Hand-over note after the visit to the planetary test group

They want a six-wheeled planetary rover prototype on elastic metal wheels whose stiffness can be changed by radio. It will compare wheel settings on sand and rock outdoors. They take two a year.

**Wheels**
- 340 mm over the tread, to match their single-wheel bench; tread no wider than 140 mm.
- Stiffness: 10 kN/m or less when soft, at least 25 kN/m when stiff, end to end within 15 s.
- Any wheel may carry 700 N. Peak drive torque is 80 N m on each.
- They log each wheel's torque, to within 3 N m.

**Driving**
- 30 kg of instruments, swapped without opening the electronics.
- 0.25 m/s on the flat; a 20° slope of loose ground with full payload.
- All six wheels stay on the ground with any one of them on a 150 mm rock.
- It must turn on the spot and drive sideways.
- 24 V battery, 90 minutes of driving on flat sand.

**Handling and surroundings**
- With wheels straight it fits a van bay 1.75 m long, 1.5 m wide and 0.8 m high.
- 120 kg at most without payload, so that four people can lift it.
- Dust, showers, -10 to +35 °C; 100 km between overhauls.
- Emergency stop to ISO 13850, by hand from two sides and by radio. It must then hold on the slope.

**Cost and making**
- Build cost about €90,000 each. Nobody pays for tooling.
- We are a prototype machine builder. In house we have welding, sheet metal, machining, printing, gear cutting, spring work and electronics assembly. Regular suppliers cast, forge, mould, extrude, stamp, heat-treat, plate and paint.

# The design

## What the ground asks of each wheel

At the brief's limits the rover weighs 150 kg loaded, or 150 × 9.81 / 6 = 245 N a wheel. The stated 700 N is one wheel carrying nearly three shares.

- Peak pull: 80 N m / 0.17 m = 470 N.
- 20° slope with 0.2 rolling resistance: 1,471 N × (0.34 + 0.19) = 780 N, or 22 N m a wheel on average.
- Worst for the frame: both rear wheels at 700 N, pulling backwards at 470 N.

## Layouts weighed

| Question | Chosen | Rejected, and why |
|---|---|---|
| Six wheels on rough ground | Three free bogies, two at the sides and one across the rear | Sprung arms: a spring that sags 150 mm under 245 N doubles its wheel's load on a 150 mm rock. Rocker-bogie: copes, but needs a differential across the box |
| Steering axis | Through the wheel's middle | Beside the wheel: at least 62 + 62 = 124 mm off, so 470 N × 0.124 m = 58 N m on the steering |
| Changing stiffness | Twist two spring rows against each other | A movable clamp on each spring: 80 in a wheel |
| Reading torque | Motor's reaction on springs | Motor current: 10% uncertainty in gear friction is already 4 N m at 39 N m |

## Three pivots carry the box

The frame rests on three points, so it needs no differential. Side bogies have their wheels 600 mm apart. A middle wheel on a 150 mm rock tips its bogie by asin(150/600) = 14.5°, and the body pitches about 2.3° the other way. The stops allow 21° nose down and 33° nose up. The rear bogie needs 8° and has 27° each way.

The 30 mm pivot journals are 7075. At the rear, (940 N × 505 mm + 1,400 N × 147 mm) / 2,650 mm³ = 257 MPa nominal at the root. Its 3 mm radius raises that about 1.8 times, to 460; 7075 yields at about 500.

A separate deck ahead of the box takes the instruments, so the lid stays shut.

## Steering over the wheel

The leg rises outboard of the wheel and leans in over it. Its upright has two rails of 18 × 10 mm: 700 N × 137 mm / 600 mm³ = 160 MPa. At the foot of the ribs, 87 mm above the axle, 560 N of sideways scrubbing adds 560 N × 257 mm / 600 mm³ = 240 MPa, 400 in all, so I take 7075 here too.

At 700 N the soft tread lies flat over about 210 mm, and scrubbing it on the spot takes about 0.8 × 700 N × 0.065 m = 36 N m; at 245 N it takes about 9. A 1.5 N m gear motor through a 60:1 worm at 40% efficiency gives 36 N m, and 110 rpm becomes 11°/s. The worm's lead angle is 4.3°, under the friction angle of about 6°, so at rest it holds without a brake; creep under shocks is to be tested. Each leg turns through 188°, enough to drive sideways. The rear legs' range is shifted by 60° to keep them off the posts at their beam's ends.

The two angular bearings stand 25 mm apart, clamped through their inner rings, so their effective spread is 52 mm. Peak pull loads the lower one with 470 N × 0.43 m / 0.052 m = 3.9 kN, and 560 N of sideways scrubbing would load it with 4.6 kN, against 5 kN. The wheel's 700 N come on top along the axis, so the margin is thin: stronger bearings or a wider spread must raise it before release.

## A metal wheel that one motor retunes

Forty hinged tiles form the tread. Each hinge rod hangs on two bowed leaf springs, one from each hub half. Twisting the halves by 4° each way opens or closes the springs' roots.

I take 300 N m for that twist. The 5 N m motor works through a 26:30 gear pair and a 4 mm ball screw, and pulls a chain 38 mm from the axle: 5 × 30/26 × 2π / 0.004 × 0.9 × 0.038 = 310 N m. At 12 rpm the full 8° takes 8 s. A brake holds the setting.

Softness fights load. At 10 kN/m, 700 N presses the tread in 70 mm, and it meets the hub flanges after 72 mm. Nothing would be left for rocks. I choose 0.5 mm springs, estimated at 19 kN/m soft and 28 kN/m stiff, and miss the soft target. Before the wheels are released, they need thinner springs to reach 10 and, since 8° changes the stiffness only 28/19 = 1.5 times, a wider twist to keep 25, with a stronger drive of longer stroke to stay within 15 s; one wheel must prove this first. As such springs would hardly bear 700 N when soft, I ask the test group what load they need in that setting, where 245 N is only the average.

## Drive and torque reading inside the axle

A 52 mm, 100 W gear motor lies in the fixed hollow axle. Its pinion drives a ring gear through two idlers, 18:78. So the gearhead passes 80 / 4.33 = 18.5 N m, not 80. Rated wheel torque is 0.24 N m × 53 × 4.33 × 0.71 = 39 N m. Speed is 4,000 / 53 / 4.33 = 17.4 rpm, or 0.31 m/s.

The motor swivels 7° each way between two springs of 186 N/mm, 20.5 mm off its axis: 2 × 186 × 2.5 × 20.5 = 19 N m, or 83 N m at the wheel. A link turns a potentiometer. Play in its eyes costs 0.04 of 3.4 mm, about 1 N m.

The wheel overhangs its two bearings. The inner one takes 700 × 61/49 = 870 N, and 560 N of scrubbing at the ground adds 560 × 170/49 = 1.9 kN, against 7.7 kN.

## Making two a year without tooling

The cost aim rules out moulds and dies. It also makes all six wheels and legs alike, so small pieces come in batches of 12 to 960.

| Pieces | Material | Process and what it asks |
|---|---|---|
| Bogies, side plates, cross members | 6061-T6 | Milled flat from plate; rounded inside corners |
| Legs, hub flanges | 7075-T6 | Milled from plate, screwed together |
| Hubs, axle, pivot stubs | 7075-T6 | Turned; each pair of bearing seats in one chucking |
| Drive gears, preload lever | 42CrMo4 | Hobbed, shaped, broached or milled |
| Leaf springs (480) | tool steel O1 | Laser-cut soft, formed, hardened, edges polished |
| Tread tiles (240) | stainless 420 | Laser-cut, folded, hardened |
| Box, lid, deck | 5052-H32 | Laser-cut and folded; riveted, sealed laps |
| Steering covers, ducts | PA12 | Powder-printed |
| Lip seals | PTFE | Turned |

Motors, bearings, worm sets, ball screws, chain, battery and connectors are bought.

## Wires through turning joints

An 11 mm harness runs from the box past each pivot, along the beam and down the hollow steering spindle. The spindle's bore is 19 mm, so that the made-up plug passes. Half a turn of steering needs only a loop. A black lead goes on into the axle. Only the stiffness drive turns with the wheel, and it has an eight-way slip ring.

Either stop button, the radio stop or loss of the computer's run signal drops a relay. The motors lose power and the drive brakes close. The computer can hang with its run signal up, so the radio stop doesn't run through it: a bought safety receiver of performance level c or better, with its own aerial, breaks the same circuit as the buttons. It also opens after 0.5 s without a signal, in which the rover rolls 0.31 × 0.5 = 0.16 m.

## Putting together and getting back in

1. Build motor, springs and sensor as a cartridge, fix it in the axle, then preload the springs.
2. Slide on the driven hub half, then the twisting half.
3. Hang the springs, close the flanges, fit the preload lever and the stiffness drive, pin the tiles.
4. Join wheel, leg and steering head; bolt them to the bogies.
5. Slide the bogies on their stubs and cap them; then fit battery, boards and lid.

Three screws free the mechanism cover. A wheel comes off its leg with three screws and a plug.

## Against the brief

The model still has the 0.5 mm springs, the 8° twist and the present stiffness drive.

| Target | Verdict |
|---|---|
| 340 mm wheel, tread to 140 mm | Met: 340, and 123.5 over the rivets |
| 10 kN/m soft | **Missed**: about 19 |
| 25 kN/m stiff | To be tested: about 28 |
| Retuned by radio in 15 s | To be tested: 8 s for the present 8° at the motor's rated speed, but gear friction can eat the 3% of torque to spare, so even these springs need a stronger drive |
| 700 N a wheel | To be tested: springs at an estimated 1,250 MPa on level ground and 1,600 with 80 N m, of 1,800 at yield |
| 80 N m peak; torque to 3 N m | To be tested; the leg boards' 10 A limit gives only 39 × 10/5 = 78 N m, so it must rise; sensor reaches 83 N m, but idler friction escapes it and must be calibrated |
| 30 kg, swapped with lid shut | Layout met; deck load to be tested |
| 0.25 m/s | Met: 0.31 |
| 20° slope | To be tested: 22 of 39 N m on average, but the rear wheels carry more than their share, which must be worked out |
| 150 mm rock | Met: 17° of 21° |
| Turn on the spot, drive sideways | Angles met; steering a standing wheel at 700 N to be tested, since it needs all of the rated 36 N m; the motor's data must allow the 54 that its current limit lets through |
| 90 minutes | To be tested: 294 N × 0.25 m/s / 0.5 = 147 W for driving and about 120 W for electronics and open brakes; 512 Wh × 0.9 / 270 W = 1.7 h; the 25.6 V battery's data must show 405 Wh at -10 °C |
| Van bay | Met: 1,564 × 1,354 × 714 of 1,750 × 1,500 × 800 mm |
| 120 kg | To be weighed: 95 kg budgeted, but the pieces add up to about 109 |
| Weather, 100 km | To be tested, once fatigue of springs, legs and journals is worked out for 94,000 wheel turns; motor case about 55 K above air at rated torque, so up to 90 °C, and the hub's bearing seats, tight only to 70 °C, need a heat sum |
| Stop and hold | Layout not met yet: instruments can hide the front button, which must move to the near wall; side button and separate radio stop are drawn; all of it and the brakes to be tested to ISO 13850 |
| €90,000 | Not costed; common corners and no tooling serve it, but quotes must show it |

Weak spots still open:
- On a single stone the tread reaches the flanges at about 560 N, not 700; I ask the test group whether it may.
- At 700 N leg bending leaves about 2 mm between tread and cable duct; a stiffer leg must widen that.
- A steered middle wheel, fully loaded at the nose-down stop, passes the side plate by about 6 mm. Thinner springs let the tread bulge further, so this gap and the one at the duct must be checked again with them; the stop can come in towards 17°.

design.py (build123d, millimetres) builds the pieces and their assembly, and ends with product, the parts list, where each made piece names the folder of its shop programs. Its other words: bodies: what moves as one, the first standing still; joins: how the copies of a body hold; joints: a tree, each at 0 in the pose drawn; stops: copies that meet at the end of a range; loops: pins that close a linkage; couples: gears, screws, belts and cables; rolls: how it runs on the floor; springs: their two ends; cables: drawn only; order: each copy with the way it comes from, and how far; show: about six seconds of the product at work; along: threaded on before the wire is fixed; carries: the load of its use; yearly: how many are made in a year; spec: the ratings, loads, sizes and flows of such a product; drives: what moves each axis; tools: tool points with their payload. Part 1 of 5:

FILE: design.py
"""Six-wheeled test rover: three free bogies, six steered legs, six elastic metal wheels of adjustable stiffness."""

import math
from collections import defaultdict

from build123d import *


# ---- Chassis. Origin: the box's rear face, the middle, the side plates' lower edge; x forward, z up
NEAR_TILT, FAR_TILT, REAR_ROLL = 17, 5, -15
STANCE, STANCE_Z = (-2.15, 5), 640.2
BOGIE_SWING, STEER_SWING = 27, 90  # each way
BOGIE_BIAS = -6  # the side bogies' stops are set for 21 nose down, where a steered middle wheel still clears the chassis under load, and 33 nose up
REAR_STEER_BIAS = 60  # the rear legs' half turn lies behind their posts
TRACK = 1060
PIVOT_X, PIVOT_Z = 765, 17
BOGIE_ARM, BOGIE_DROP = 300, 352  # from the pivot to a steering axis, and down to the axles
REAR_DROP = 335
BOX_L, BOX_W, BOX_FLOOR, BOX_TOP = 440, 760, -70, 200
SHEET, SHEET_R, SEAM_W = 1.5, 1.5, 20
SIDE_L, SIDE_H, SIDE_T, TAB_H = 797, 98, 15, 88
MID_TAB, FRONT_TAB = (172, 212, 280, 306), (678, 730)  # corners along the lower edge
CROSS_T, CROSS_LOW, CROSS_HIGH = 12, -60, 86
CROSS_X = (SHEET + CROSS_T / 2, BOX_L - SHEET - CROSS_T / 2)
CROSS_SCREW_Z, CROSS_DOWEL_Z, CROSS_DOWEL_DEPTH = (20, 66), (7, 79), 13  # the dowels take the rear bogie's pitching moment
SIDE_POCKET = [(24, 10), (208, 10), (228, -52), (274, -52), (292, 10), (418, 10), (418, 88), (44, 88), (24, 68)]
SIDE_WEB = 2.5
CROSS_WINDOWS, CROSS_RIM = ((6, 196), (208, 356)), 12
CROSS_HOLE_Y, CROSS_HOLE_D = (145, 262), 50
CROSS_POST, CROSS_LAP = 14, 6  # the posts that back the box's corners: their width, and their reach behind the panels' flanges
PANEL_SCREWS = [(y, z) for y in (-202, 202) for z in (8, 42)]
NOSE_H, NOSE_X, NOSE_SCREW_Z = 56, SIDE_L - 8, (-76, -44)
TUBE_D, TUBE_WALL = 32, 2
DECK_X, DECK_T, DECK_LIPS = (446, 722), 2, (20, -28)
DECK_HOLE, DECK_PITCH, DECK_GRID = 36, 52, (5, 13)
DECK_SCREWS = [(x, 12) for x in (470, 584, 698)]
LUG, LUG_X = (32, SIDE_T, 30), (24, 699)
REST_BLOCK, REST_AT = (34, 28, 18), (226, -70)
CAMERAS, CAMERA_RISER = ((783, -1), (616, 1)), 25  # x and side; the far one stands on a post
LID_RIM, LID_GAP, LID_LEDGE, LID_SHEET = 13, 1, 26, 1
LID_L, LID_W = BOX_L + 2 * (LID_GAP + SHEET), BOX_W + 2 * (LID_GAP + 2 * SHEET)
LID_RIVETS = [(x, y) for x in (-207, -100, 100, 207) for y in (-368, -125, 125, 368) if abs(x) > 200 or abs(y) > 300]
LID_SWITCH_AT, LID_SWITCH = (142, -268), (40, 14)
HINGE_X, HINGE_Y, HINGE_Z, HINGE_PITCH = (80, 360), BOX_W / 2 + 10, BOX_TOP - 15, 36
HINGE_RIVET_Z = (BOX_TOP - 28, BOX_TOP - 7)  # in the wall and in the lid's rim
CATCH_X, CATCH_Z, KEEPER_Z, CATCH_TAKE_UP = 220, BOX_TOP - 31, BOX_TOP - 7, 3
SEAM_RIVETS = [(12, 140), (12, 176)]
REAR_SEAM_Z, FRONT_SEAM_Z = SIDE_H + LUG[2] + 1, SIDE_H + 1
FLOOR_RIVETS = [(12, y) for y in range(-350, 351, 100)]
AERIAL_AT, FRONT_AERIAL_AT, AERIAL_STUD, AERIAL_L = (120, 135), (0, 135), (12, 8), 48  # in the far wall and in the front panel
SAFETY_AERIAL_AT = (105, 155)  # in the front panel, over the safety receiver
REAR_GLANDS, GLAND, SMALL_GLAND = [(-55, 112), (55, 112)], (25, 8, 29, 27, 12), (12, 7, 15, 21, 5)  # EN 62444: thread, its length, flats, height, bore
FRONT_GLANDS, CAMERA_GLANDS = [(y, 130) for y in (-250, -205, 205, 250)], [(-165, 130), (165, 130)]
STOP_AT, FRONT_STOP_AT, STOP_HOLE = (220, 135), (-120, 160), 22.3  # in the far wall and in the front panel; IEC 60947-5-1, 22 mm
FOAM_T, FOAM_SQUEEZED, GASKET_W = 5, 3.4, 9
WALL_TOP = BOX_TOP - FOAM_SQUEEZED
ISOLATOR_AT, ISOLATOR, CHARGE_AT, CHARGE = (33, -16), (28, 22), (33, -39), (24, 12)
CABLE_ARM = [(0, 52), (0, 78), (-66, 78), (-92, 60), (-108, 30), (-108, -12), (-96, -12), (-94, 34), (-80, 52)]
CABLE_ARM_T, CABLE_ARM_Z = 10, (59, 72)

# ---- Inside the box
TRAY_X, TRAY_Z, TRAY_T, TRAY_LIP = (50, 420), -40, 2, 20
TRAY_RIVETS = [(x, -52) for x in (62, 172, 310, 400)]
BATTERY, BATTERY_X, BATTERY_PLAY = (175, 166, 125), 235, 0.75
STRAP_W, STRAP_FOOT, STRAP_H = 40, 24, BATTERY[2] + FOAM_SQUEEZED
LEG_BOARD, POWER_BOARD, COMPUTER, BOARD_EDGE, STANDOFF_H = (110, 130, 1.6), (170, 116, 2.4), (90, 60, 1.6), 4.5, 8
LEG_BOARD_X, LEG_BOARD_Y = (355, 235, 115), 295
POWER_AT, COMPUTER_AT, CONTACTOR_AT, FUSE_AT = (315, -168), (130, -172), (350, 170), (140, 170)
RADIO_SOCKETS, RADIO_SOCKET_H = [(-37, 10), (-37, -10)], 11  # SMA
CHARGE_FUSE_AT, DUMP_AT, FOOT_PITCH = (100, 115), (245, 170), 56  # pitch of the feet of contactor, fuse holders, resistor and safety receiver
SAFETY_AT, SAFETY_SOCKETS = (380, 80), [(12, -20), (0, 25)]  # the safety receiver, and its sockets for the power board's lead and the aerial's
TRAY_WINDOW_RIM = 13  # the windows under the boards are so much smaller all round
LEG_SOCKETS = {"drive": (-22, -54), "sensors": (0, -54), "small motors": (22, -54), "feed": (0, 57), "bus in": (30, 57), "bus out": (-30, 57)}
POWER_SOCKETS = {"plus": (72, -30), "to contactor": (72, -13), "from contactor": (72, 6), "minus": (-72, -12), "dump": (76, 24), "receiver": (78, 40),
                 **{name: (x, 51) for name, x in (("computer", -65), ("bus", -45), ("main switch", -28), ("lid switch", -13), ("side stop", 2), ("front stop", 17),
                                                  ("coil", 33), ("near camera", 50), ("far camera", 64))}}
POWER_OUTLETS = [(x, -41) for x in (33, -11, -55, -33, 11, 55)]
HARNESS_D = 11

# ---- Bogies. Beams lie flat: x along, y up, origin on the pivot
BEAM_T, BEAM_GAP = 20, 51
BEAM_HALF = [(0, 45), (108, 45), (243, -24), (243, -98), (268, -106), (340, -106), (340, -122), (259, -139), (80, -46), (0, -46)]
BEAM_WINDOW = [(121, 25), (225, -29), (225, -105), (103, -42)]
BEAM_HOLES = [(54, -19, 32), (62, 21, 34)]
BEAM_SEAM, BEAM_SEAM_DEPTH = [(109, 48), (79, -49)], 0.5  # where the arms meet the middle
BEAM_SCREW_Y, BEAM_FOOT_X = (-40, -68, -95), (258, 282, 306, 330)
BEAM_CLIP, REAR_CLIP_X, CLIP_REACH = (100, 21), 250, 12  # P-clips that hold the harnesses
REAR_HALF = [(0, 42), (350, 42), (594, -78), (594, -126), (462, -126), (305, -44), (0, -44)]
REAR_HOLES = [*[(x, -1, 40) for x in range(85, 281, 65)], (352, -14, 50), (430, -53, 60), (496, -68, 44), (544, -82, 24)]
STUB_D, STUB_FLANGE, STUB_SEAT, STUB_SPIGOT, STUB_PCD, TUBE_PIN_Z = 68, 12, 28, 57, 48, -36
JOURNAL_D, BUSH_D, WASHER_D, WASHER_T = 30, 34, 42, 2
JOURNAL_FILLET, BUSH_SET_BACK = 3, 1
HUB_WAIST, HUB_SPIGOT, HUB_PCD, HUB_FLANGES, DUST_RING = 43, 40, 52, (11, 10), (61, 66, 3)
STOP_R, STOP_D, STOP_L, STOP_DEPTH, STOP_ANGLES = 26, 8, 22, 8.5, (90, 270)
CAP_D, CAP_T, CAP_PITCH = 66, 8, 14
END_PLATE, END_PLATE_Z, END_PLATE_T = (64, 144), (219, 257), 6
POST_X, POST_Z, POST_T = (117, 140), (157, 250), 12
MOUNT_X, MOUNT_H, MOUNT_SCREW_Y, MOUNT_BOLT_Y = (64, 88), 20, (-48, 0, 48), (-28, 28)
REAR_X = -BEAM_GAP - BEAM_T - MOUNT_X[1]

# ---- Steering. Origin on the steering axis at the axle's height; -y outboard, +x toward the worm
LEG_W, LEG_RAIL, LEG_T, LEG_PLATE_T, LEG_Y, KNEE_Z, LEG_TOP = 96, 18, 8, 10, -142, 150, 210
DIAGONAL_Z, DIAGONAL_FALL, DIAGONAL_H = 131, 29, 21
FOOT_R, FOOT_W, FOOT_BOLTS, FOOT_DOWELS = 33, 15, (0, 90, 180), (45, 135)
SLOPE_T, SLOPE_BAR = 6, 22
SLOPE_RUN = LEG_TOP - KNEE_Z
SLOPE_L = SLOPE_RUN * math.sqrt(2)
RIB_T, RIB_DEPTH, RIB_X = 10, 19, (LEG_W - LEG_RAIL) / 2
RIB_SCREW_Z, RIB_SCREW_S, RIB_SCREW_Y = (96, 143), (15, 73), (-70, -46)
PLUG_AT, PLUG_LEAN, PLUG_D, PLUG_L, CLIP_AT, CLIP_T = (-5, -130, 74), 20, 17, 82, (11, 100.5), 1.5  # it leans, so that its lead leaves clear of the drum
DUCT_Z, DUCT_Y, DUCT_WALL = 188, (-30.5, -63), 1.6  # the harness under the leg top: its lowest point, and from there to the clamp
DUCT_SCREWS = [(x, DUCT_Y[1] + 3) for x in (-13, 13)]
HARNESS_BEND, LEAD_D, LEAD_BEND = 3 * HARNESS_D, 7, 22
TIE_S, TIE, TIE_EYE = 59, (4.8, 1.2), [(3, -19), (3, -9.5)]  # the cable tie's place up the slope, its section, and its bight round the harness
RING_D, RING_Z, RING_PCD, RING_NECK = 124, 212, 84, 73
RING_CORE, RING_SKIN = 92, 2  # the ring is hollow between its core and its skin
STEER_STOP, STEER_STOP_R, STEER_PIN, STEER_PIN_L, STEER_GROOVE = STEER_SWING + 4, 41, 6, 14, 4.5  # a pin on the leg runs in a groove under the ring
BASE_Z, BASE_T, BASE_X, BASE_W = 234, 10, (-72, 80), 128
BASE_TOP = BASE_Z + BASE_T
BRACKET_T, BRACKET_X, BRACKET_SCREW_Y = 12, -66, (-30, 30)
BRACKET = [(-BASE_W / 2, 0), (BASE_W / 2, 0), (BASE_W / 2, 88), (12, 114), (-3, 114)]
EDGE_HOLE, BRACKET_EDGE_HOLES = (3.5, 4), (30, 65)  # in the outboard edges of base and bracket: across and deep, and their places up the bracket
SPINDLE_BEARING, SPINDLE_BEARING_Z = (50, 66, 8), (215, 240)
SPINDLE_D, SPINDLE_BORE, SPINDLE_PCD, SPINDLE_PILOT, SPINDLE_NECK = 30, 19, 38, 26, 23  # the leg's plug passes the bore
WORM_MODULE, WORM_D, WORM_TEETH, WORM_FACE, WORM_Z = 1.5, 20, 60, 12, 266
WORM_X = (WORM_D + WORM_MODULE * WORM_TEETH) / 2
WORM_LEAD = math.pi * WORM_MODULE
WORM_HELIX = math.degrees(math.atan(WORM_MODULE / WORM_D))
WORM_THREAD, WORM_NECK, WORM_SHOULDER, WORM_BEARING = 11, 18, 26, (15, 24, 5)  # half lengths
BLOCK_W, BLOCK_T, BLOCK_FOOT, WORM_CAP_T = 30, 8, 8, 4
STEER_MOTOR_D, STEER_MOTOR_L, STEER_MOTOR_PCD, STEER_BOSS, STEER_SHAFT = 37, 86, 31, 20, 8
SENSOR_MODULE, SENSOR_GEAR_TEETH, SENSOR_TEETH, SENSOR_ANGLE = 1, 88, 23, 141
WORM_RIM, WORM_WEB_R, WORM_WEB = 94, 29, 5
COVER_X, COVER_W, COVER_TOP, COVER_WALL, COVER_FLANGE, BARREL_D = -59.5, 102, 285, 2.5, 5, 47
BARREL_CAP, BARREL_SEAM, BARREL_LUG = 3, 0.8, (9, 210)  # the barrel's end cap stands proud, with a seam round it and a lug: across, angle
COVER_SCREWS = [(x, y) for x in (-30, 18) for y in (-57, 57)]
SHROUD_D, SHROUD_END, SHROUD_EAR = 42, 127, 27
HEAD_PLUG, HEAD_PLUG_AT = (6.5, 40), [(-38, -14), (-50, -14)]  # in-line plugs of steering motor and angle sensor
HOOD, HOOD_H, HOOD_WALL = 27, 30, 2
HOOD_OUTLET, HOOD_OUTLET_Z, HOOD_DRAIN, SENSOR_LEAD_D = HEAD_PLUG[0] + 0.5, 23.5, (2, 1.5), 3
HEAD_PLUG_Z = COVER_TOP + HEAD_PLUG[0] / 2 + 0.5

# ---- Wheel. Origin in its middle; z along the axle, inboard; y up
WHEEL_D, WHEEL_W, TILES = 340, 120, 40
STEP = 360 / TILES
HINGE_R, ROOT_R, ROD_D, EYE_D, ROOT_ROD_L, ROD_HEAD = 160, 80, 3, 3.2, 60, (5.5, 2)
HINGE_HALF = HINGE_R * math.sin(math.pi / TILES)
TILE_T, TILE_W, TILE_BEND, EAR_R, EAR_ROOT, EAR_STEP = 0.6, 115, 0.9, 3.2, (5.5, 11.5), 0.8
TILE_LIFT, TONGUE, ARM_NOTCH, ARM_PLAY = 2.4, 0.8, 4, 0.3  # the front over its rod, the back past its rod, and the notches for the springs' eyes
TILE_SLOPE = math.degrees(math.asin((TILE_LIFT - EYE_D / 2) / (2 * HINGE_HALF)))
TILE_L = 2 * HINGE_HALF * math.cos(math.radians(TILE_SLOPE))
CLEAT_H, CLEAT_TEETH, CLEAT_NOTCH = 7.6, 15, 1.2
LEAF_T, LEAF_SPAN, LEAF_EDGE, LEAF_ROUND = 0.5, 50, 58.6, 4
LEAF_KNEE, LEAF_WAIST, LEAF_BELLY, LEAF_EYE = 10, 17, 7, (14, 22)  # from a leaf's middle to an arm's inner edge; at the eye, to both edges
LEAF_TAPER = (27, 51)  # from the knee to where the arms begin and cease to narrow
INNER_SLOT = [(2.5, LEAF_KNEE), (9, LEAF_WAIST), (13.5, LEAF_WAIST), (26, 6)]  # corners of the fork's slot along each leg, from the knee
OUTER_SLOT = [(1.5, LEAF_KNEE), (10, LEAF_BELLY), (LEAF_TAPER[0], LEAF_BELLY), (LEAF_TAPER[1], LEAF_EYE[0])]
KNEE_R, KNEE_ANGLE, KNEE_BEND = 119, 15.5, 6
ROOT_WRAP, ROOT_NECK, EYE_TIP, KNEE_PRELOAD = 215, 0.8, 0.7, 1
ROOT_RELIEF = 1.2  # round notches keep the edges of the root's two tight bends from fretting on the hub flanges
ROD_SLIP, ROD_LEAD_IN = 3.1, 4.8  # the rods' holes in the closing flanges
FLANGE_D, FLANGE_BORE, FLANGE_T = 170, 119, 3
FLANGE_HOLES, FLANGE_HOLE_D, FLANGE_HOLE_R = 24, 10, 72
FLANGE_OUT, FLANGE_MID = LEAF_EDGE + 0.2, LEAF_EDGE - LEAF_SPAN - 0.2  # the faces beside the springs
COLLAR_D, COLLAR_T, COLLAR_SCREW_R, COLLAR_ANGLES = 132, 7, 62.8, [7.5 + 60 * k for k in range(6)]
COLLAR_DOWELS, DOWEL_SLIP = (97.5, 142.5, 322.5), 3.02
DRUM_D, DRUM_END, DRUM_BORE = 116, -127, 108
AXLE_D, AXLE_FACE, AXLE_CAP_T = 88, LEG_Y + LEG_PLATE_T, 10

# ---- Inside the wheel
AXLE_BORE, AXLE_END, AXLE_THREAD = 70, 1, 76
AXLE_START = AXLE_FACE + AXLE_CAP_T
AXLE_SCREW_R, AXLE_SCREW_ANGLES = 39.5, (-40, 0, 40, 140, 180, 220)
MAIN_BEARING, INBOARD_BEARING, MAIN_BEARING_Z = (80, 100, 10), (80, 96, 8), (-66, -16)  # the smaller one passes the other's seat freely
HUB_PRESS, AXLE_SLIP = 0.06, 0.02  # the turning outer rings stay tight in the aluminium up to 70 C; the standing inner rings slide on, g6
HUB_RELIEF, NUT_Z = INBOARD_BEARING[1] + 0.5, MAIN_BEARING_Z[1] + INBOARD_BEARING[2]
HALF_BEARING, HALF_BEARING_Z = (100, 116, 8), (7.5, 48.5)
HUB_END, HUB_BORE, HUB_SCREW_R = HALF_BEARING_Z[1] + HALF_BEARING[2], 86, 46.5
CLAMP_D, CLAMP_BORE, CLAMP_T, CLAMP_SPIGOT = 105, 80, 5, 12
CLAMP_ANGLES, LEVER_ANGLES, LEVER_DOWELS = (95, 180, 255, 325), (-9, 12, 33), (62, 128)
DRIVE_TURN = -67.5  # of the drive in the axle, so that the idlers' pins miss the leg's screws
MODULE, PINION_TEETH, IDLER_TEETH, GEAR_W, BACKLASH = 1.25, 18, 30, 12, 0.1
RING_TEETH = PINION_TEETH + 2 * IDLER_TEETH
IDLER_Y = MODULE * (PINION_TEETH + IDLER_TEETH) / 2
GEAR_Z, WINDOW_W = -119.5, 42
IDLER_PIN, IDLER_JOURNAL, IDLER_BUSH = 8, 10, 12
SUPPORT_Z, SUPPORT_T, SEAT_X, COIL_X, COIL_PAD_T = -107, 6, -22.5, -18, 1.5
MOTOR_Z, MOTOR_D, MOTOR_L, MOTOR_PCD, MOTOR_BOSS, MOTOR_SHAFT = -76, 52, 116, 40, 26, 12
CROSS_LEVER_T, CROSS_ARM, LUG_FACE, LUG_BACK, SWIVEL = 5, 12, 8, 14, 7
NOSE_BEARING, NOSE_D = (17, 26, 5), 19
COIL_D, COIL_WIRE, COIL_TURNS, COIL_FREE, COIL_Y, COIL_Z = 17.5, 3.5, 3, 28.7, 20.5, -91  # 186 N/mm each: the lever meets its stops at 83 N m on the wheel
COIL_ACCESS = 6
TORQUE_POT_AT, LINK_X, LINK_PIN = (21.5, 10), 28, 2.5
WIRE_WAY_R, WIRE_WAY_ANGLE, GROMMET_HOLE, GROMMET_GRIP = 32.5, -30, 10, 1.5
BUNDLE_D, BUNDLE_SPREAD = 4, 8  # three bundles of cores lie side by side, so many degrees apart
BUNDLE_BEND, BUNDLE_SQUEEZE, BUNDLE_TIE_Z, BUNDLE_WINDOW = 3 * BUNDLE_D, 0.5, 20, 15
CAP_FACE, LEAD_SLOT = GEAR_Z - 0.5, (30, 13, 8)  # the axle cap's inner face, and the bundles' slot in it: long, wide, deep
GUARD_WALL, GUARD_BEND, GUARD_FOOT, GUARD_SCREW_AT = 1.4, 6, 2, [(18, 11), (27, 11)]
MOTOR_GAP = 0.2  # round the motor, filled with heat-conducting grease
SLEEVE_Z, SLEEVE_D, SLEEVE_BORE, SLEEVE_LAND, SLEEVE_SCREW_Z = (-74, 54), 60, 56, 30, -50
SLEEVE_ANGLES, SLEEVE_SINK, PLAIN_L, REAR_PLAIN_Z = (30, 150, 270), 0.4, 12, 14
SLIP_RING_Z, SLIP_ROTOR_D = 47, 14
PLATE_Z, PLATE_T = FLANGE_OUT + FLANGE_T, 5
PLATE_TOP = PLATE_Z + PLATE_T
TWIST = 4  # of the hub halves, each way; minus brings the roots of each pair of springs closer, and stiffens
SCREW_Y, SCREW_Z, SCREW_D, SCREW_LEAD, SCREW_JOURNAL = 38, PLATE_TOP + 17, 12, 4, 8
SET_MODULE, SET_PINION_TEETH, SET_GEAR_TEETH, SET_GEAR_W, SET_GEAR_X = 1, 26, 30, 6, -46
SET_MOTOR_Y = SCREW_Y - SET_MODULE * (SET_PINION_TEETH + SET_GEAR_TEETH) / 2
SET_MOTOR_D, SET_MOTOR_L, SET_MOTOR_PCD, SET_SHAFT = 26, 82, 20, 6
WALL_X, CHEEK_END, CHEEK_Y, CHEEK_T, CHEEK_H, ROOM_H = (-39, -27), 8, (-12, 56.5), 7, 20.5, 35
CHEEK_SCREWS = [(x, y) for x in (-21, 2) for y in CHEEK_Y]
CARRIAGE_X, CARRIAGE_W, NUT_D, NUT_L, NUT_NOSE = (-5, 8), 29, 24, 19, 18
CHAIN_PITCH, CHAIN_LINKS, CHAIN_PIN, CHAIN_PLATE = 9.525, 3, 3.28, 8.2  # ISO 606 06B-2
GUIDE_D, GUIDE_L, GUIDE_THREAD, GUIDE_HEAD = 4, 39, (3, 7), (7, 3)
GUIDES = [(SCREW_Y + s * 10, SCREW_Z + s * 13) for s in (1, -1)]  # opposite each other about the screw
STROKE = (WALL_X[1] + NUT_L - CARRIAGE_X[0], WALL_X[1] + GUIDE_L - CARRIAGE_X[1])  # of the carriage, to its stops; the twist takes 2.65 each way
CHAIN_X = CARRIAGE_X[1] + 4.5
LEVER_X = CHAIN_X + CHAIN_LINKS * CHAIN_PITCH
COMB_H, COMB_SLOT, COMB_W = 18.6, 2, 8  # takes the chain's outer links
SPINE_X, SPINE_Y, SPINE_R, PAD_T = LEVER_X + 4.5, 27.3, 65.4, 8
PAD_ANGLES = (-18, 23, 49)
THRUST_BEARING, SCREW_BUSH, BUSH_FLANGE = (8, 21, 4), (8, 10, 7.5), (15, 1)
O_RING, O_RING_GROOVE = (137, 3), (137.7, 3.8)  # ISO 3601; greased, and squeezed 0.35
GAUGE_ROD, GAUGE_SCREWS = (49.5, PLATE_TOP + 5), [(18, 53.2), (31, 53.2)]

# ---- Mechanism cover
DOME_D, DOME_T, DOME_R = 146, 1.5, 3
DOME_FLARE = 35  # the mouth leads the seal in, and leaves a V all round to pry in
DOME_SCREWS = [(-33, 24), (-33, -7), (58, -21)]

# ---- Standard screws
PITCH = {2: 0.4, 3: 0.5, 4: 0.7, 5: 0.8, 6: 1, 8: 1.25}
CLEAR = {2: 2.4, 3: 3.4, 4: 4.5, 5: 5.5, 6: 6.6, 8: 9}
CAP_HEAD = {2: (3.8, 1.5), 3: (5.5, 2.5), 4: (7, 3), 5: (8.5, 4), 6: (10, 5), 8: (13, 6)}  # ISO 4762: head, key
BUTTON_HEAD = {3: (5.7, 2), 4: (7.6, 2.5), 5: (9.5, 3)}  # ISO 7380: head, key
RIVET_D, RIVET_HOLE = 3, 3.1
BEARING_PRESS, PIN_PRESS, SOFT_PRESS = 0.02, 0.02, 0.08  # interference of bearing rings, of pins, and of rings that no shoulder or clip holds
BEARING_SLIP = 0.01  # play of inner rings that slide on and are clamped
CLOSE_PLAY = 0.02  # of reamed pilots and of the sensor link's eyes
GROMMET_SQUEEZE, GROMMET_BARB = 0.5, 1.5  # of a grommet's bore on its lead, and of its barb in the hole
BARB, BARB_W = 0.4, 1.2  # of PTFE rings
BROACH_PLAY = 0.05  # of broached bores and keyways on bought shafts and keys

X, Y, Z = Vector(1, 0, 0), Vector(0, 1, 0), Vector(0, 0, 1)
UP = (Align.CENTER, Align.CENTER, Align.MIN)
DOWN = (Align.CENTER, Align.CENTER, Align.MAX)


# ======== Patterns and features


def polar(r, angle, z=0):
    return Vector(r * math.cos(math.radians(angle)), r * math.sin(math.radians(angle)), z)


def facing(normal, points):
    """Places on a face, each with its z pointing out of the material."""
    return [Plane(origin=p, z_dir=normal).location for p in points]


def circle_of(r, angles, z, normal=Z):
    return facing(normal, [polar(r, a, z) for a in angles])


def radial(r, angles, z):
    return [Plane(origin=polar(r, a, z), z_dir=polar(1, a)).location for a in angles]


def every(count, start=0):
    return [start + 360 * k / count for k in range(count)]


def raised(places, by):
    return [p * Pos(0, 0, by) for p in places]


def outline(points, plane=Plane.XY):
    return plane * Face(Wire.make_polygon(points))


def both_halves(half):
    return half[1:-1] + [(-x, y) for x, y in reversed(half[1:-1])]


def half_section(steps, lead_in=0.4):
    """The section of a turned piece from its corners (diameter, z); outside corners get a lead-in chamfer."""
    corners = [Vector(d / 2, z) for d, z in steps]
    turn = sum(a.cross(b).Z for a, b in zip(corners, corners[1:] + corners[:1]))
    points = []
    for before, p, after in zip(corners[-1:] + corners, corners, corners[1:] + corners[:1]):
        a, b = p - before, after - p
        if lead_in and p.X > 0 and a.cross(b).Z * turn > 0 and abs(a.dot(b)) < 1e-6 and min(a.length, b.length) > 3 * lead_in:
            points += [p - a.normalized() * lead_in, p + b.normalized() * lead_in]
        else:
            points.append(p)
    return outline(points, Plane.XZ)


def tube_section(bore, d, z0, z1, lead_in=0.3):
    return half_section([(bore, z0), (d, z0), (d, z1), (bore, z1)], lead_in)


def strip(start, heading, moves, t, plane=Plane.XY):
    """The section of bent sheet along its middle line: a move is a straight length, or a bend (angle to the left, radius)."""
    sides, p = ([], []), Vector(start)
    for move in moves:
        left = polar(1, heading + 90)
        edges = (p + left * t / 2, p - left * t / 2)
        if isinstance(move, tuple):
            angle, radius = move
            centre = p + left * math.copysign(radius, angle)
            for side, q in zip(sides, edges):
                side.append(Edge.make_three_point_arc(*[centre + (q - centre).rotate(Axis.Z, angle * f) for f in (0, 0.5, 1)]))
            p, heading = centre + (p - centre).rotate(Axis.Z, angle), heading + angle
        else:
            for side, q in zip(sides, edges):
                side.append(Edge.make_line(q, q + polar(move, heading)))
            p += polar(move, heading)
    ends = [Edge.make_line(sides[0][0] @ 0, sides[1][0] @ 0), Edge.make_line(sides[0][-1] @ 1, sides[1][-1] @ 1)]
    return plane * Face(Wire([*sides[0], *sides[1], *ends]))


def channel(width, lip, t, plane):
    """A U of sheet by its outside sizes, its back on the plane's x axis, bent at one thickness; a negative lip hangs down."""
    way, leg = math.copysign(1, lip), abs(lip) - 2 * t
    return strip((t / 2 - width / 2, lip), -90 * way, [leg, (90 * way, 1.5 * t), width - 4 * t, (90 * way, 1.5 * t), leg], t, plane)


def tangent(a, radius_a, b, radius_b):
    """Heading and length of the straight between two left-hand bends about a and b."""
    d = b - a
    return math.degrees(math.atan2(d.Y, d.X) - math.asin((radius_b - radius_a) / d.length)), math.sqrt(d.length**2 - (radius_b - radius_a) ** 2)


def sector(r0, r1, a0, a1):
    mid = (a0 + a1) / 2
    arcs = [Edge.make_three_point_arc(polar(r, a0), polar(r, mid), polar(r, a1)) for r in (r0, r1)]
    return Face(Wire([*arcs, *[Edge.make_line(polar(r0, a), polar(r1, a)) for a in (a0, a1)]]))


def gear_outline(module, teeth, backlash=BACKLASH, addendum=1, dedendum=1.25):
    """Involute teeth of 20 degrees, the first one on +x."""
    pitch = module * teeth / 2
    base, tip, root = pitch * math.cos(math.radians(20)), pitch + addendum * module, pitch - dedendum * module
    foot = max(base, root)

    def half_angle(r):
        roll = [math.tan(a) - a for a in (math.radians(20), math.acos(min(base / r, 1)))]
        return math.degrees((math.pi * module / 2 - backlash) / (2 * pitch) + roll[0] - roll[1])

    edges = []
    for a in every(teeth):
        for side in (-1, 1):
            edges.append(Edge.make_three_point_arc(*[polar(r, a + side * half_angle(r)) for r in (foot, (foot + tip) / 2, tip)]))
            if foot > root:
                edges.append(Edge.make_line(*[polar(r, a + side * half_angle(foot)) for r in (root, foot)]))
        edges.append(Edge.make_line(polar(tip, a - half_angle(tip)), polar(tip, a + half_angle(tip))))
        edges.append(Edge.make_line(polar(root, a + half_angle(foot)), polar(root, a + 360 / teeth - half_angle(foot))))
    return Face(Wire(edges))


def flatted(d, across):
    """A round with one flat, on its +x side."""
    x = across - d / 2
    y = math.sqrt(d * d / 4 - x * x)
    return Face(Wire([Edge.make_three_point_arc((x, y), (-d / 2, 0), (x, -y)), Edge.make_line((x, -y), (x, y))]))


def prism(face, z0, z1, mode=Mode.ADD):
    extrude(Pos(0, 0, z0) * face, z1 - z0, dir=Z, mode=mode)


def block(xs, ys, zs, mode=Mode.ADD):
    with Locations((sum(xs) / 2, sum(ys) / 2, sum(zs) / 2)):
        Box(abs(xs[1] - xs[0]), abs(ys[1] - ys[0]), abs(zs[1] - zs[0]), mode=mode)


def about(middle, size):
    return middle - size / 2, middle + size / 2


def boss(places, d, height):
    with Locations(*places):
        Cylinder(d / 2, height, align=UP)


def drilled(places, d, depth):
    with Locations(*places):
        Cylinder(d / 2, depth, align=DOWN, mode=Mode.SUBTRACT)


def tapped(places, m, depth):
    """Blind threads, the tap drill four pitches deeper."""
    drilled(places, m, depth)
    drilled(places, round(m - PITCH[m], 1), depth + 4 * PITCH[m])


def countersunk(places, m, depth, sink=0):
    drilled(places, CLEAR[m], depth)
    with Locations(*places):
        Cone(m / 2, 1.12 * m + sink, 0.62 * m + sink, align=DOWN, mode=Mode.SUBTRACT)


def stop_groove(r, pin, middle, swing, z, depth):
    """An arc in a face that looks down; its ends meet a pin after a swing each way."""
    ends = about(middle, 2 * (swing - math.degrees(0.5 / r)))
    prism(sector(*about(r, pin + 1), *ends), z, z + depth, Mode.SUBTRACT)
    drilled(circle_of(r, ends, z, -Z), pin + 1, depth)


# ======== Hole patterns that two pieces share

QUARTERS = every(4, 45)
ROD_HOLES = circle_of(ROOT_R, every(TILES, STEP / 2), FLANGE_T)
AXLE_SCREWS = circle_of(AXLE_SCREW_R, AXLE_SCREW_ANGLES, AXLE_START, -Z)
LEG_SCREWS = circle_of(FOOT_R, [a - DRIVE_TURN for a in FOOT_BOLTS], AXLE_FACE, -Z)
LEG_DOWELS = circle_of(FOOT_R, [a - DRIVE_TURN for a in FOOT_DOWELS], AXLE_FACE, -Z)
SLEEVE_SCREWS = radial(MAIN_BEARING[0] / 2, SLEEVE_ANGLES, SLEEVE_SCREW_Z)
SLIP_RING_SCREW = radial(SLEEVE_D / 2, [90], SLIP_RING_Z + 3)
RING_KEYS = radial(DRUM_D / 2, (45, 225), GEAR_Z + GEAR_W / 2)
MOTOR_SCREWS = circle_of(MOTOR_PCD / 2, every(4), MOTOR_Z, -Z)
WIRE_WAY = Rot(0, 0, WIRE_WAY_ANGLE)
GUARD_SCREWS = [Pos(*p, CAP_FACE) for p in GUARD_SCREW_AT]
GUIDE_SEATS = facing(X, [(WALL_X[1], *p) for p in GUIDES])
HOOD_HOLE = facing(Y, [(0, HOOD / 2, HOOD_OUTLET_Z)])
LEVER_FACE = MOTOR_Z - CROSS_LEVER_T
COIL_SEATS = facing(X, [(COIL_X, s * COIL_Y, COIL_Z) for s in (1, -1)])
LUG_PILOTS = facing(-X, [(LUG_FACE, s * COIL_Y, COIL_Z) for s in (1, -1)])
ALONG_X = Plane.YZ.location
SCREW_AXIS = Pos(0, SCREW_Y, SCREW_Z) * ALONG_X
SET_MOTOR_AT = Plane((WALL_X[1], SET_MOTOR_Y, SCREW_Z), x_dir=Y, z_dir=-X).location
SET_MOTOR_SCREWS = [SET_MOTOR_AT * p for p in circle_of(SET_MOTOR_PCD / 2, QUARTERS, WALL_X[1] - WALL_X[0])]
UPRIGHT = Plane.XZ.location  # x along, y up, z outboard
LEG_AT = Pos(0, LEG_Y, 0) * UPRIGHT
PLUG_PLACE = Pos(*PLUG_AT) * Rot(-PLUG_LEAN, 0, 0)
SLOPE_AT = Pos(0, LEG_Y, KNEE_Z) * Rot(45, 0, 0)
SENSOR_AT = polar(SENSOR_MODULE * (SENSOR_GEAR_TEETH + SENSOR_TEETH) / 2, SENSOR_ANGLE)
SENSOR_GEAR_SCREWS = circle_of(WORM_WEB_R, every(3, 60), 0)
BLOCK_SCREWS = facing(-Z, [(WORM_X + x, y, BASE_Z) for x in (-8.5, 8.5) for y in (-20.5, 20.5)])
BLOCK_DOWELS = facing(-Z, [(WORM_X + 10, y, BASE_Z) for y in (-11, 11)])
SHROUD_EARS = (90, 180)


def rib_screws(x):
    """The outside ends of the screws that hold leg plate, slope and top to the rib at x."""
    return ([LEG_AT * Pos(x, z) for z in RIB_SCREW_Z], [SLOPE_AT * Pos(x, s) for s in RIB_SCREW_S], [Pos(x, y, LEG_TOP) for y in RIB_SCREW_Y])


def leaf_path():
    """Start, heading and moves of a leaf spring: outer eye, outer leg, knee, inner leg, root eye, tail."""
    eye = (EYE_D + LEAF_T) / 2
    hinge, knee, root = polar(HINGE_R, 0), polar(KNEE_R, KNEE_ANGLE), polar(ROOT_R, STEP / 2)
    first, outer = tangent(hinge, eye, knee, KNEE_BEND)
    second, inner = tangent(knee, KNEE_BEND, root, eye)
    neck, across = second + ROOT_WRAP, second - STEP + 90  # the tail stands square on the neighbour's inner leg
    heel = root + polar(2 * eye, neck - 90) + polar(ROOT_NECK, neck)
    tail = (polar(ROOT_R, -STEP / 2) - heel).dot(polar(1, across)) - eye - LEAF_T / 2
    moves = [EYE_TIP, (270, eye), outer, ((second - first) % 360, KNEE_BEND), inner, (ROOT_WRAP, eye), ROOT_NECK, (across - neck, eye), tail]
    return hinge + polar(eye, first) - polar(moves[0], first + 90), first + 90, moves


def leaf_legs():
    """The middle planes of a leaf's outer and inner leg: x runs away from the knee, y across the leaf."""
    _, heading, moves = leaf_path()
    knee, bend = polar(KNEE_R, KNEE_ANGLE), moves[3][0]
    ends = ((heading - 180, heading + 90), (heading - 180 + bend, heading - 90 + bend))
    return [Plane(knee + polar(KNEE_BEND, at), x_dir=polar(1, along), z_dir=polar(1, along - 90)) for at, along in ends]


# ======== Elastic wheel


CLEAT_NOTCHES = [TILE_W * (k / CLEAT_TEETH - 0.5) for k in range(1, CLEAT_TEETH)]
LEAF_MID = LEAF_EDGE - LEAF_SPAN / 2
EYE_NOTCHES = [(LEAF_MID - LEAF_EYE[1] - ARM_PLAY, LEAF_MID - LEAF_EYE[0] + ARM_PLAY), (LEAF_MID + LEAF_EYE[0] - ARM_PLAY, TILE_W / 2)]


def make_tread_tile():
    """Its underside lies on z = 0, the front rod under x = 0. Three tongues lie on the back rod, and the front lies on the next tile's tongues and
    the springs' eyes, so a stone's load goes into the springs over spans of 28 at most; the ears only carry the chain's pull.
    Hardened, it yields at 1350 MPa: one cleat on a stone's edge, with 45 of its root working, reaches 590 at the rated pull and 1220 at the peak."""
    (near, far), bend, corner = EAR_ROOT, TILE_BEND + TILE_T / 2, TILE_BEND + TILE_T
    with BuildPart() as tile:
        for x, z, way, face in ((0, -TILE_LIFT, -1, WHEEL_W / 2), (-TILE_L, -EYE_D / 2, 1, WHEEL_W / 2 - EAR_STEP)):
            root = Plane.YZ.offset(x + way * near)
            extrude(strip((TILE_W / 2, TILE_T / 2), 0, [face - TILE_W / 2 - corner, (-90, bend)], TILE_T, root), far - near, dir=X * way)
            corners = [(0, z - EAR_R), (near, z - EAR_R), (far, -EAR_R), (far, -TILE_BEND), (0, -TILE_BEND)]
            with BuildSketch(Plane.XZ.offset(-face)):
                Polygon(*[(x + way * along, up) for along, up in corners][::way], align=None)
                with Locations((x, z)):
                    Circle(EAR_R)
                    Circle(EYE_D / 2, mode=Mode.SUBTRACT)
            extrude(amount=TILE_T)
        mirror(about=Plane.XZ)
        extrude(strip((-TILE_L - TONGUE, TILE_T / 2), 0, [TILE_L + TONGUE, (90, bend), CLEAT_H - corner], TILE_T, Plane.XZ), TILE_W / 2, both=True)
        for low, high in EYE_NOTCHES:
            for s in (1, -1):
                block(about(-TILE_L, 2 * ARM_NOTCH), (s * low, s * high), (0, TILE_T), Mode.SUBTRACT)
        with BuildSketch(Plane.YZ):
            with Locations(*[(y, CLEAT_H) for y in CLEAT_NOTCHES]):
                RegularPolygon(CLEAT_NOTCH, 4)
        extrude(amount=2, mode=Mode.SUBTRACT)
    return tile.part


def make_hinge_rod(riveted=True):
    grip, (head, height), tail = WHEEL_W / 2, ROD_HEAD, 5
    end = [(ROD_D, grip), (tail, grip), (tail, grip + 1.5), (0, grip + 1.5)] if riveted else [(ROD_D, grip + 4.2), (0, grip + 4.2)]
    with BuildPart() as rod:
        revolve(half_section([(0, -grip - height), (head, -grip - height), (head, -grip), (ROD_D, -grip), *end], 0), Axis.Z)
    return rod.part


def leaf_cut(edge):
    """A cut that is the same on both sides of a leaf's middle, from the corners of one edge."""
    shape = outline(edge + [(s, -y) for s, y in reversed(edge)])
    return shape.fillet_2d(LEAF_ROUND, shape.vertices())


def notch(length, depth, count):
    """A round notch, as shares of its length with the depth there."""
    radius = length**2 / 8 / depth + depth / 2
    return [(k / count, math.sqrt(radius**2 - (length * (k / count - 0.5)) ** 2) - radius + depth) for k in range(count + 1)]


def root_reliefs(side):
    """Radial sections through the notches in one edge of a leaf: round the root eye, and round the bend to the tail."""
    _, heading, (_, (curl, eye), _, (knee, _), _, _, _, (back, _), _) = leaf_path()
    root, wrap = polar(ROOT_R, STEP / 2), heading + curl + knee - 90
    neck = wrap + ROOT_WRAP
    bends = ((root, wrap, ROOT_WRAP), (root + polar(2 * eye, neck) + polar(ROOT_NECK, neck + 90), neck + 180, back))
    (inside, outside), edge = about(eye, LEAF_T + 0.2), side * LEAF_SPAN / 2
    cutter = outline([(inside, edge), (outside, edge), (outside, edge + 2 * side), (inside, edge + 2 * side)], Plane.XZ)
    return [[Pos(centre - Z * side * depth) * Rot(0, 0, start + turn * share) * cutter for share, depth in notch(eye * math.radians(abs(turn)), ROOT_RELIEF, 8)] for centre, start, turn in bends]


def make_leaf_spring(relieved=True):
    """A fork: two arms on one wide root. Their width follows the moment: a waist in the inner leg, a belly in the outer one, which bows most.
    Eighty carry 700 N on level ground with 1100 to 1250 MPa, and with 1600 when 80 N m is added; the steel yields at 1800.
    A stone under one hinge gives 900 MPa at 200 N and 1450 at 410 N. From 560 N the tread lies on the hub flanges, which are its bump stop;
    each leaf is pre-set by that whole stroke, 2100 MPa by the elastic sum, so that it takes no further set there."""
    (outer, inner), side = leaf_legs(), LEAF_SPAN / 2
    before, beyond, depth = -2 * KNEE_BEND, LEAF_TAPER[1] + 3 * LEAF_ROUND, EYE_D + 2 * LEAF_T
    with BuildPart() as spring:
        extrude(strip(*leaf_path(), LEAF_T), side, both=True)
        extrude(inner * leaf_cut([(before, LEAF_KNEE), *INNER_SLOT]), depth, both=True, mode=Mode.SUBTRACT)
        extrude(outer * leaf_cut([(before, LEAF_KNEE), *OUTER_SLOT, (beyond, LEAF_EYE[0])]), depth, both=True, mode=Mode.SUBTRACT)
        taper = [(LEAF_TAPER[0], side), (LEAF_TAPER[1], LEAF_EYE[1]), (beyond, LEAF_EYE[1]), (beyond, side)]
        for s in (1, -1):
            extrude(outline([(along, s * y) for along, y in taper], outer), depth, both=True, mode=Mode.SUBTRACT)
            for sections in root_reliefs(s) if relieved else ():
                loft(sections, mode=Mode.SUBTRACT)
    return spring.part


def flange_disc(rod_hole, lightened):
    with BuildPart() as flange:
        with BuildSketch():
            Circle(FLANGE_D / 2)
            Circle(FLANGE_BORE / 2 + 0.05, mode=Mode.SUBTRACT)
            if lightened:
                with PolarLocations(FLANGE_HOLE_R, FLANGE_HOLES):
                    Circle(FLANGE_HOLE_D / 2, mode=Mode.SUBTRACT)
        extrude(amount=FLANGE_T)
        drilled(ROD_HOLES, rod_hole, FLANGE_T)
        drilled(circle_of(COLLAR_SCREW_R, COLLAR_DOWELS, FLANGE_T), DOWEL_SLIP, FLANGE_T)
        drilled(circle_of(COLLAR_SCREW_R, COLLAR_ANGLES, FLANGE_T), CLEAR[3], FLANGE_T)
    return flange.part


def make_hub_flange():
    return flange_disc(ROD_D - PIN_PRESS, True)


def closing_flange(mouths, lightened):
    """Slips over the root rods by hand."""
    with BuildPart() as flange:
        add(flange_disc(ROD_SLIP, lightened))
        with Locations(*mouths):
            Cone(1, ROD_LEAD_IN / 2, ROD_LEAD_IN / 2 - 1, align=DOWN, mode=Mode.SUBTRACT)
    return flange.part


def make_outboard_flange():
    return closing_flange(ROD_HOLES, True)


def make_inboard_flange():
    """Without lightening holes: it is the side wall of the cover seal's groove."""
    return closing_flange(circle_of(ROOT_R, every(TILES, STEP / 2), 0, -Z), False)


def spool(side, waist):
    """The outside of a hub half between its flanges, from the wheel's middle outward."""
    mid, out = FLANGE_MID, FLANGE_OUT
    corners = [(FLANGE_BORE, mid - FLANGE_T), (FLANGE_BORE, mid), (COLLAR_D, mid), (COLLAR_D, mid + COLLAR_T), (waist, mid + COLLAR_T),
               (waist, out - COLLAR_T), (COLLAR_D, out - COLLAR_T), (COLLAR_D, out), (FLANGE_BORE, out), (FLANGE_BORE, out + FLANGE_T - 0.2)]
    return [(d, side * z) for d, z in corners]


def outer_hub_section():
    mouth, clip, shoulder, gear = MAIN_BEARING[1] + 0.3, MAIN_BEARING_Z[0], NUT_Z, SUPPORT_Z
    seat, step, small = MAIN_BEARING[1] - HUB_PRESS, clip + MAIN_BEARING[2], INBOARD_BEARING[1] - HUB_PRESS
    journal, waist = HALF_BEARING[0] - BEARING_SLIP, (HALF_BEARING_Z[0] + HALF_BEARING[2] + 1.5, HUB_END - 13)
    outside = [(DRUM_D, DRUM_END), (DRUM_D, 0.2 - PLATE_Z), *reversed(spool(-1, HUB_RELIEF + 6)), (CLAMP_D, FLANGE_T - FLANGE_MID), (CLAMP_D, HALF_BEARING_Z[0]),
               (journal, HALF_BEARING_Z[0]), (journal, waist[0]), *[(journal - 2.5, z) for z in waist], (journal, waist[1]), (journal, HUB_END)]
    groove = [(seat, clip), (103.5, clip), (103.5, clip - 3.15), (mouth, clip - 3.15)]  # DIN 472, 100 x 3
    relief = [(HUB_BORE, HUB_END - 14), (92.5, HUB_END - 14), (92.5, shoulder + 3), (HUB_BORE, shoulder + 3)]
    seats = [(small, shoulder), (small, MAIN_BEARING_Z[1]), (HUB_RELIEF, MAIN_BEARING_Z[1] - 1), (HUB_RELIEF, step), (seat, step)]
    inside = [(HUB_BORE, HUB_END), *relief, (HUB_BORE, shoulder + 1), (92, shoulder + 1), (92, shoulder), *seats, *groove, (mouth, clip - 9), (105, clip - 9),
              (105, clip - 10), (111, clip - 10), (111, gear + 2), (105, gear + 2), (105, gear), (DRUM_BORE, gear), (DRUM_BORE, DRUM_END)]
    return half_section(outside + inside)


def make_outer_hub():
    """The driven hub half: ring gear and main bearings inside, the other half's journal at its inboard end."""
    with BuildPart() as hub:
        revolve(outer_hub_section(), Axis.Z)
        drilled(circle_of(COLLAR_SCREW_R, COLLAR_ANGLES, -FLANGE_MID) + circle_of(COLLAR_SCREW_R, COLLAR_ANGLES, -FLANGE_OUT, -Z), 3, COLLAR_T)
        tapped(circle_of(HUB_SCREW_R, CLAMP_ANGLES + LEVER_ANGLES, HUB_END), 4, 9)
        drilled(circle_of(COLLAR_SCREW_R, COLLAR_DOWELS, -FLANGE_OUT, -Z), 3 - PIN_PRESS, COLLAR_T)
        drilled(circle_of(HUB_SCREW_R, LEVER_DOWELS, HUB_END), 4 - PIN_PRESS, 9)
        drilled(RING_KEYS, 4, 6)
    return hub.part


def inner_hub_section():
    seat, low, high = HALF_BEARING[1] - BEARING_PRESS, HALF_BEARING_Z[0] + HALF_BEARING[2], HALF_BEARING_Z[1]
    return half_section([*spool(1, 120), (seat, PLATE_Z - 0.2), (seat, high), (112, high), (112, low), (seat, low), (seat, FLANGE_MID - FLANGE_T)])

def make_inner_hub():
    """The hub half that carries the stiffness drive and twists against the driven one."""
    with BuildPart() as hub:
        revolve(inner_hub_section(), Axis.Z)
        drilled(circle_of(COLLAR_SCREW_R, COLLAR_ANGLES, FLANGE_OUT) + circle_of(COLLAR_SCREW_R, COLLAR_ANGLES, FLANGE_MID, -Z), 3, COLLAR_T)
        drilled(circle_of(COLLAR_SCREW_R, COLLAR_DOWELS, FLANGE_OUT), 3 - PIN_PRESS, COLLAR_T)
    return hub.part


SEAL_D, SEAL_LIP, SEAL_STRETCH = 96, 0.8, 0.12


def barb(d, end, way):
    """Corners (diameter, z) of a ring's outside, from behind its barb to the end that goes in first."""
    return [(d, end - way * BARB_W), (d + 2 * BARB, end - way * BARB_W), (d + 2 * BARB, end - way * BARB), (d, end)]


def barb_groove(seat, end, way):
    """The corners of its groove, in the same sense."""
    start, d = end - way * (BARB_W + 0.2), seat + 2 * BARB + 0.3
    return [(seat, start), (d, start), (d, end)]


def drum_ring_section():
    spigot, face, end = DRUM_BORE + SOFT_PRESS, DRUM_END - 3, GEAR_Z - 0.5
    return half_section([(AXLE_D + 1, face), (DRUM_D, face), (DRUM_D, DRUM_END), (spigot, DRUM_END), (spigot, end), (SEAL_D, end), *barb_groove(SEAL_D, DRUM_END, -1), (AXLE_D + 1, DRUM_END)])


def lip_seal_section(shaft, seat, low, high, way=0):
    """A thin PTFE cup, barbed on its way into the seat; the lip is drawn free, smaller than the shaft that stretches it."""
    lip, d = shaft - SEAL_STRETCH * (seat - shaft), seat + SOFT_PRESS
    outside = (barb(d, low, way)[::-1] if way < 0 else [(d, low)]) + (barb(d, high, way) if way > 0 else [(d, high)])
    return half_section([(lip, low), *outside, (seat - 3, high), (seat - 3, low + SEAL_LIP), (lip, low + SEAL_LIP)], 0)


def drum_seal_section():
    return lip_seal_section(AXLE_D, SEAL_D, DRUM_END, DRUM_END + 4, -1)


def split_seal_section():
    """Shut in between the two hub halves."""
    return lip_seal_section(CLAMP_D, HALF_BEARING[1] - BEARING_PRESS, FLANGE_T - FLANGE_MID + 0.2, HALF_BEARING_Z[0] - 0.2)


def bearing_spacer_section():
    """Two collars centre it in the hub until the axle is in."""
    bore, collar, low, high = MAIN_BEARING[0] + 0.8, HUB_RELIEF - 0.6, MAIN_BEARING_Z[0] + MAIN_BEARING[2], MAIN_BEARING_Z[1]
    collars = [p for z in (low + 2, high - 3.5) for p in ((85, z), (collar, z), (collar, z + 1.5), (85, z + 1.5))]
    return half_section([(bore, low), (85, low), *collars, (85, high), (bore, high)], 0.3)


def twist_spacer_section():
    """Between the inner rings, so that the preload lever clamps both, and not through their balls."""
    return tube_section(HALF_BEARING[0] + 0.2, HALF_BEARING[0] + 3, HALF_BEARING_Z[0] + HALF_BEARING[2], HALF_BEARING_Z[1])


def plain_bearing_section():
    bore = MOTOR_D + 0.25
    return half_section([(bore, 0), (bore, PLAIN_L), (SLEEVE_BORE, PLAIN_L), *barb(SLEEVE_BORE, 0, -1)], 0.3)


def turned(section):
    with BuildPart() as piece:
        revolve(section, Axis.Z)
    return piece.part


def make_drum_ring():
    return turned(drum_ring_section())


def make_drum_seal():
    return turned(drum_seal_section())


def make_split_seal():
    return turned(split_seal_section())


def make_bearing_spacer():
    return turned(bearing_spacer_section())


def make_twist_spacer():
    return turned(twist_spacer_section())


def make_plain_bearing():
    return turned(plain_bearing_section())


# ======== Wheel drive and torque sensor


def axle_section():
    seat, shoulder, neck = MAIN_BEARING[0] - AXLE_SLIP, MAIN_BEARING_Z[0], SUPPORT_Z + SUPPORT_T + 4
    low, high = SLEEVE_SCREW_Z + 7, MAIN_BEARING_Z[1] - 1
    relief = [(AXLE_THREAD - 1.6, NUT_Z - 0.3), (AXLE_THREAD - 1.6, NUT_Z + 1.7), (AXLE_THREAD, NUT_Z + 1.7)]
    return half_section([(AXLE_BORE, AXLE_START), (AXLE_D, AXLE_START), (AXLE_D, neck), (76, neck), (76, shoulder - 4), (85, shoulder - 4), (85, shoulder),
                         (seat, shoulder), (seat, low), (75, low), (75, high), (seat, high), (seat, NUT_Z - 0.3), *relief, (AXLE_THREAD, AXLE_END), (AXLE_BORE, AXLE_END)])


def make_axle():
    with BuildPart() as axle:
        revolve(axle_section(), Axis.Z)
        block(about(0, WINDOW_W), about(0, 2 * AXLE_D), (AXLE_START, SUPPORT_Z + SUPPORT_T), Mode.SUBTRACT)  # the idlers' windows
        tapped(AXLE_SCREWS, 4, 9)
        countersunk(SLEEVE_SCREWS, 4, 6, SLEEVE_SINK)
        drilled(COIL_SEATS, COIL_ACCESS, AXLE_D / 2)
    return axle.part


def axle_nut_section(bore=AXLE_THREAD):
    mouth, low, high = AXLE_THREAD + 0.8, NUT_Z, NUT_Z + 9
    lead_in = (mouth - bore) / 2
    return half_section([(mouth, low), (85, low), (85, high), (mouth, high), (bore, high - lead_in), (bore, low + lead_in)])


def make_axle_nut():
    with BuildPart() as nut:
        revolve(axle_nut_section(), Axis.Z)
        block(about(0, 8), about(0, 100), (NUT_Z + 7, NUT_Z + 9), Mode.SUBTRACT)  # for the tube spanner
    return nut.part


def axle_cap_section():
    spigot, inner, web = AXLE_BORE - 0.05, CAP_FACE, AXLE_FACE + GROMMET_GRIP
    return half_section([(GROMMET_HOLE, AXLE_FACE), (AXLE_D, AXLE_FACE), (AXLE_D, AXLE_START), (spigot, AXLE_START), (spigot, inner), (16, inner), (16, web), (GROMMET_HOLE, web)])


def make_axle_cap():
    """Closes the axle, bears the idlers' pins and takes the leg."""
    inner, (length, width, depth) = CAP_FACE, LEAD_SLOT
    with BuildPart() as cap:
        revolve(axle_cap_section(), Axis.Z)
        with BuildSketch(Plane.XY.offset(inner)):
            with Locations(polar(length / 2, WIRE_WAY_ANGLE)):
                SlotCenterToCenter(length, width, rotation=WIRE_WAY_ANGLE)  # the lead's way past the pinion
        extrude(amount=-depth, mode=Mode.SUBTRACT)
        tapped([WIRE_WAY * p for p in GUARD_SCREWS], 3, 5)
        drilled(raised(AXLE_SCREWS, AXLE_CAP_T), CLEAR[4], AXLE_CAP_T)
        drilled(raised(AXLE_SCREWS, AXLE_CAP_T), 7.4, 4.5)
        drilled(LEG_SCREWS, 5, inner - AXLE_FACE)
        drilled(LEG_DOWELS, 5 - PIN_PRESS, inner - AXLE_FACE)
        drilled(facing(Z, [(0, s * IDLER_Y, inner) for s in (1, -1)]), IDLER_PIN, 8)
    return cap.part


def make_lead_guard():
    """Roofs the cap's slot under the pinion, and walls the bundles in against the axle's bore up to the gear support; its rib clamps them in the slot."""
    width, bed, top = LEAD_SLOT[1] - 0.4, CAP_FACE - LEAD_SLOT[2], SUPPORT_Z - 0.3
    roof, wall = CAP_FACE - GUARD_WALL / 2, WIRE_WAY_R - BUNDLE_D / 2 - 0.2 - GUARD_WALL / 2
    (near, side), (far, _) = GUARD_SCREW_AT
    with BuildPart() as guard:
        extrude(strip((0, roof), 0, [wall - GUARD_BEND, (90, GUARD_BEND), top - roof - GUARD_BEND], GUARD_WALL, Plane.XZ), width / 2, both=True)
        prism(disc(15.4), CAP_FACE - GUARD_WALL, CAP_FACE)
        for s in (1, -1):
            block((wall - 3, AXLE_BORE / 2), (s * width / 2, s * (width / 2 + GUARD_WALL)), (CAP_FACE, top))
        block((wall + GUARD_WALL / 2, AXLE_BORE / 2), (0, side), (top - 3, top), Mode.SUBTRACT)  # for the torque sensor's lead
        block(about(near, 5), about(0, width), (bed + BUNDLE_D - BUNDLE_SQUEEZE, CAP_FACE))
        block((near - 3.5, wall - 2.5), (-BUNDLE_D, side), (CAP_FACE, CAP_FACE + GUARD_FOOT))
        block((near - 3.5, far + 3.5), (width / 2, side + 3.5), (CAP_FACE, CAP_FACE + GUARD_FOOT))
        prism(disc(AXLE_BORE - 0.6), bed, top, Mode.INTERSECT)
        drilled(raised(GUARD_SCREWS, GUARD_FOOT), CLEAR[3], GUARD_FOOT)
    return guard.part


def make_bundle_tie():
    """Round the motor sleeve and the three bundles."""
    with BuildPart() as tie:
        with BuildSketch():
            for t, mode in ((TIE[1], Mode.ADD), (0, Mode.SUBTRACT)):
                sleeve, bight = SLEEVE_D / 2 + t, WIRE_WAY_R + BUNDLE_D / 2 + t
                Circle(sleeve, mode=mode)
                Polygon((0, 0), *[polar(r, a) for r, a in ((sleeve, -35), (bight, -12), (bight, 0), (bight, 12), (sleeve, 35))], align=None, mode=mode)
        extrude(amount=TIE[0] / 2, both=True)
    return tie.part


FRONT_PLAIN_Z = MOTOR_Z + 0.2 + PLAIN_L


def motor_sleeve_section():
    (front, end), land, seat, jacket = SLEEVE_Z, AXLE_BORE - 0.05, SLEEVE_BORE - SOFT_PRESS, MOTOR_D + 2 * MOTOR_GAP
    waist = [(land, front + 5), (SLEEVE_D + 1, front + 5), (SLEEVE_D + 1, SLEEVE_SCREW_Z - 5), (land, SLEEVE_SCREW_Z - 5)]
    return half_section([(seat, front), (land, front), *waist, (land, front + SLEEVE_LAND), (SLEEVE_D, front + SLEEVE_LAND), (SLEEVE_D, end),
                         (SLEEVE_BORE + 0.1, end), (SLEEVE_BORE + 0.1, REAR_PLAIN_Z + PLAIN_L + 1), (seat, REAR_PLAIN_Z + PLAIN_L),
                         *barb_groove(seat, REAR_PLAIN_Z, -1), (jacket, REAR_PLAIN_Z), (jacket, FRONT_PLAIN_Z), *reversed(barb_groove(seat, FRONT_PLAIN_Z, 1))])
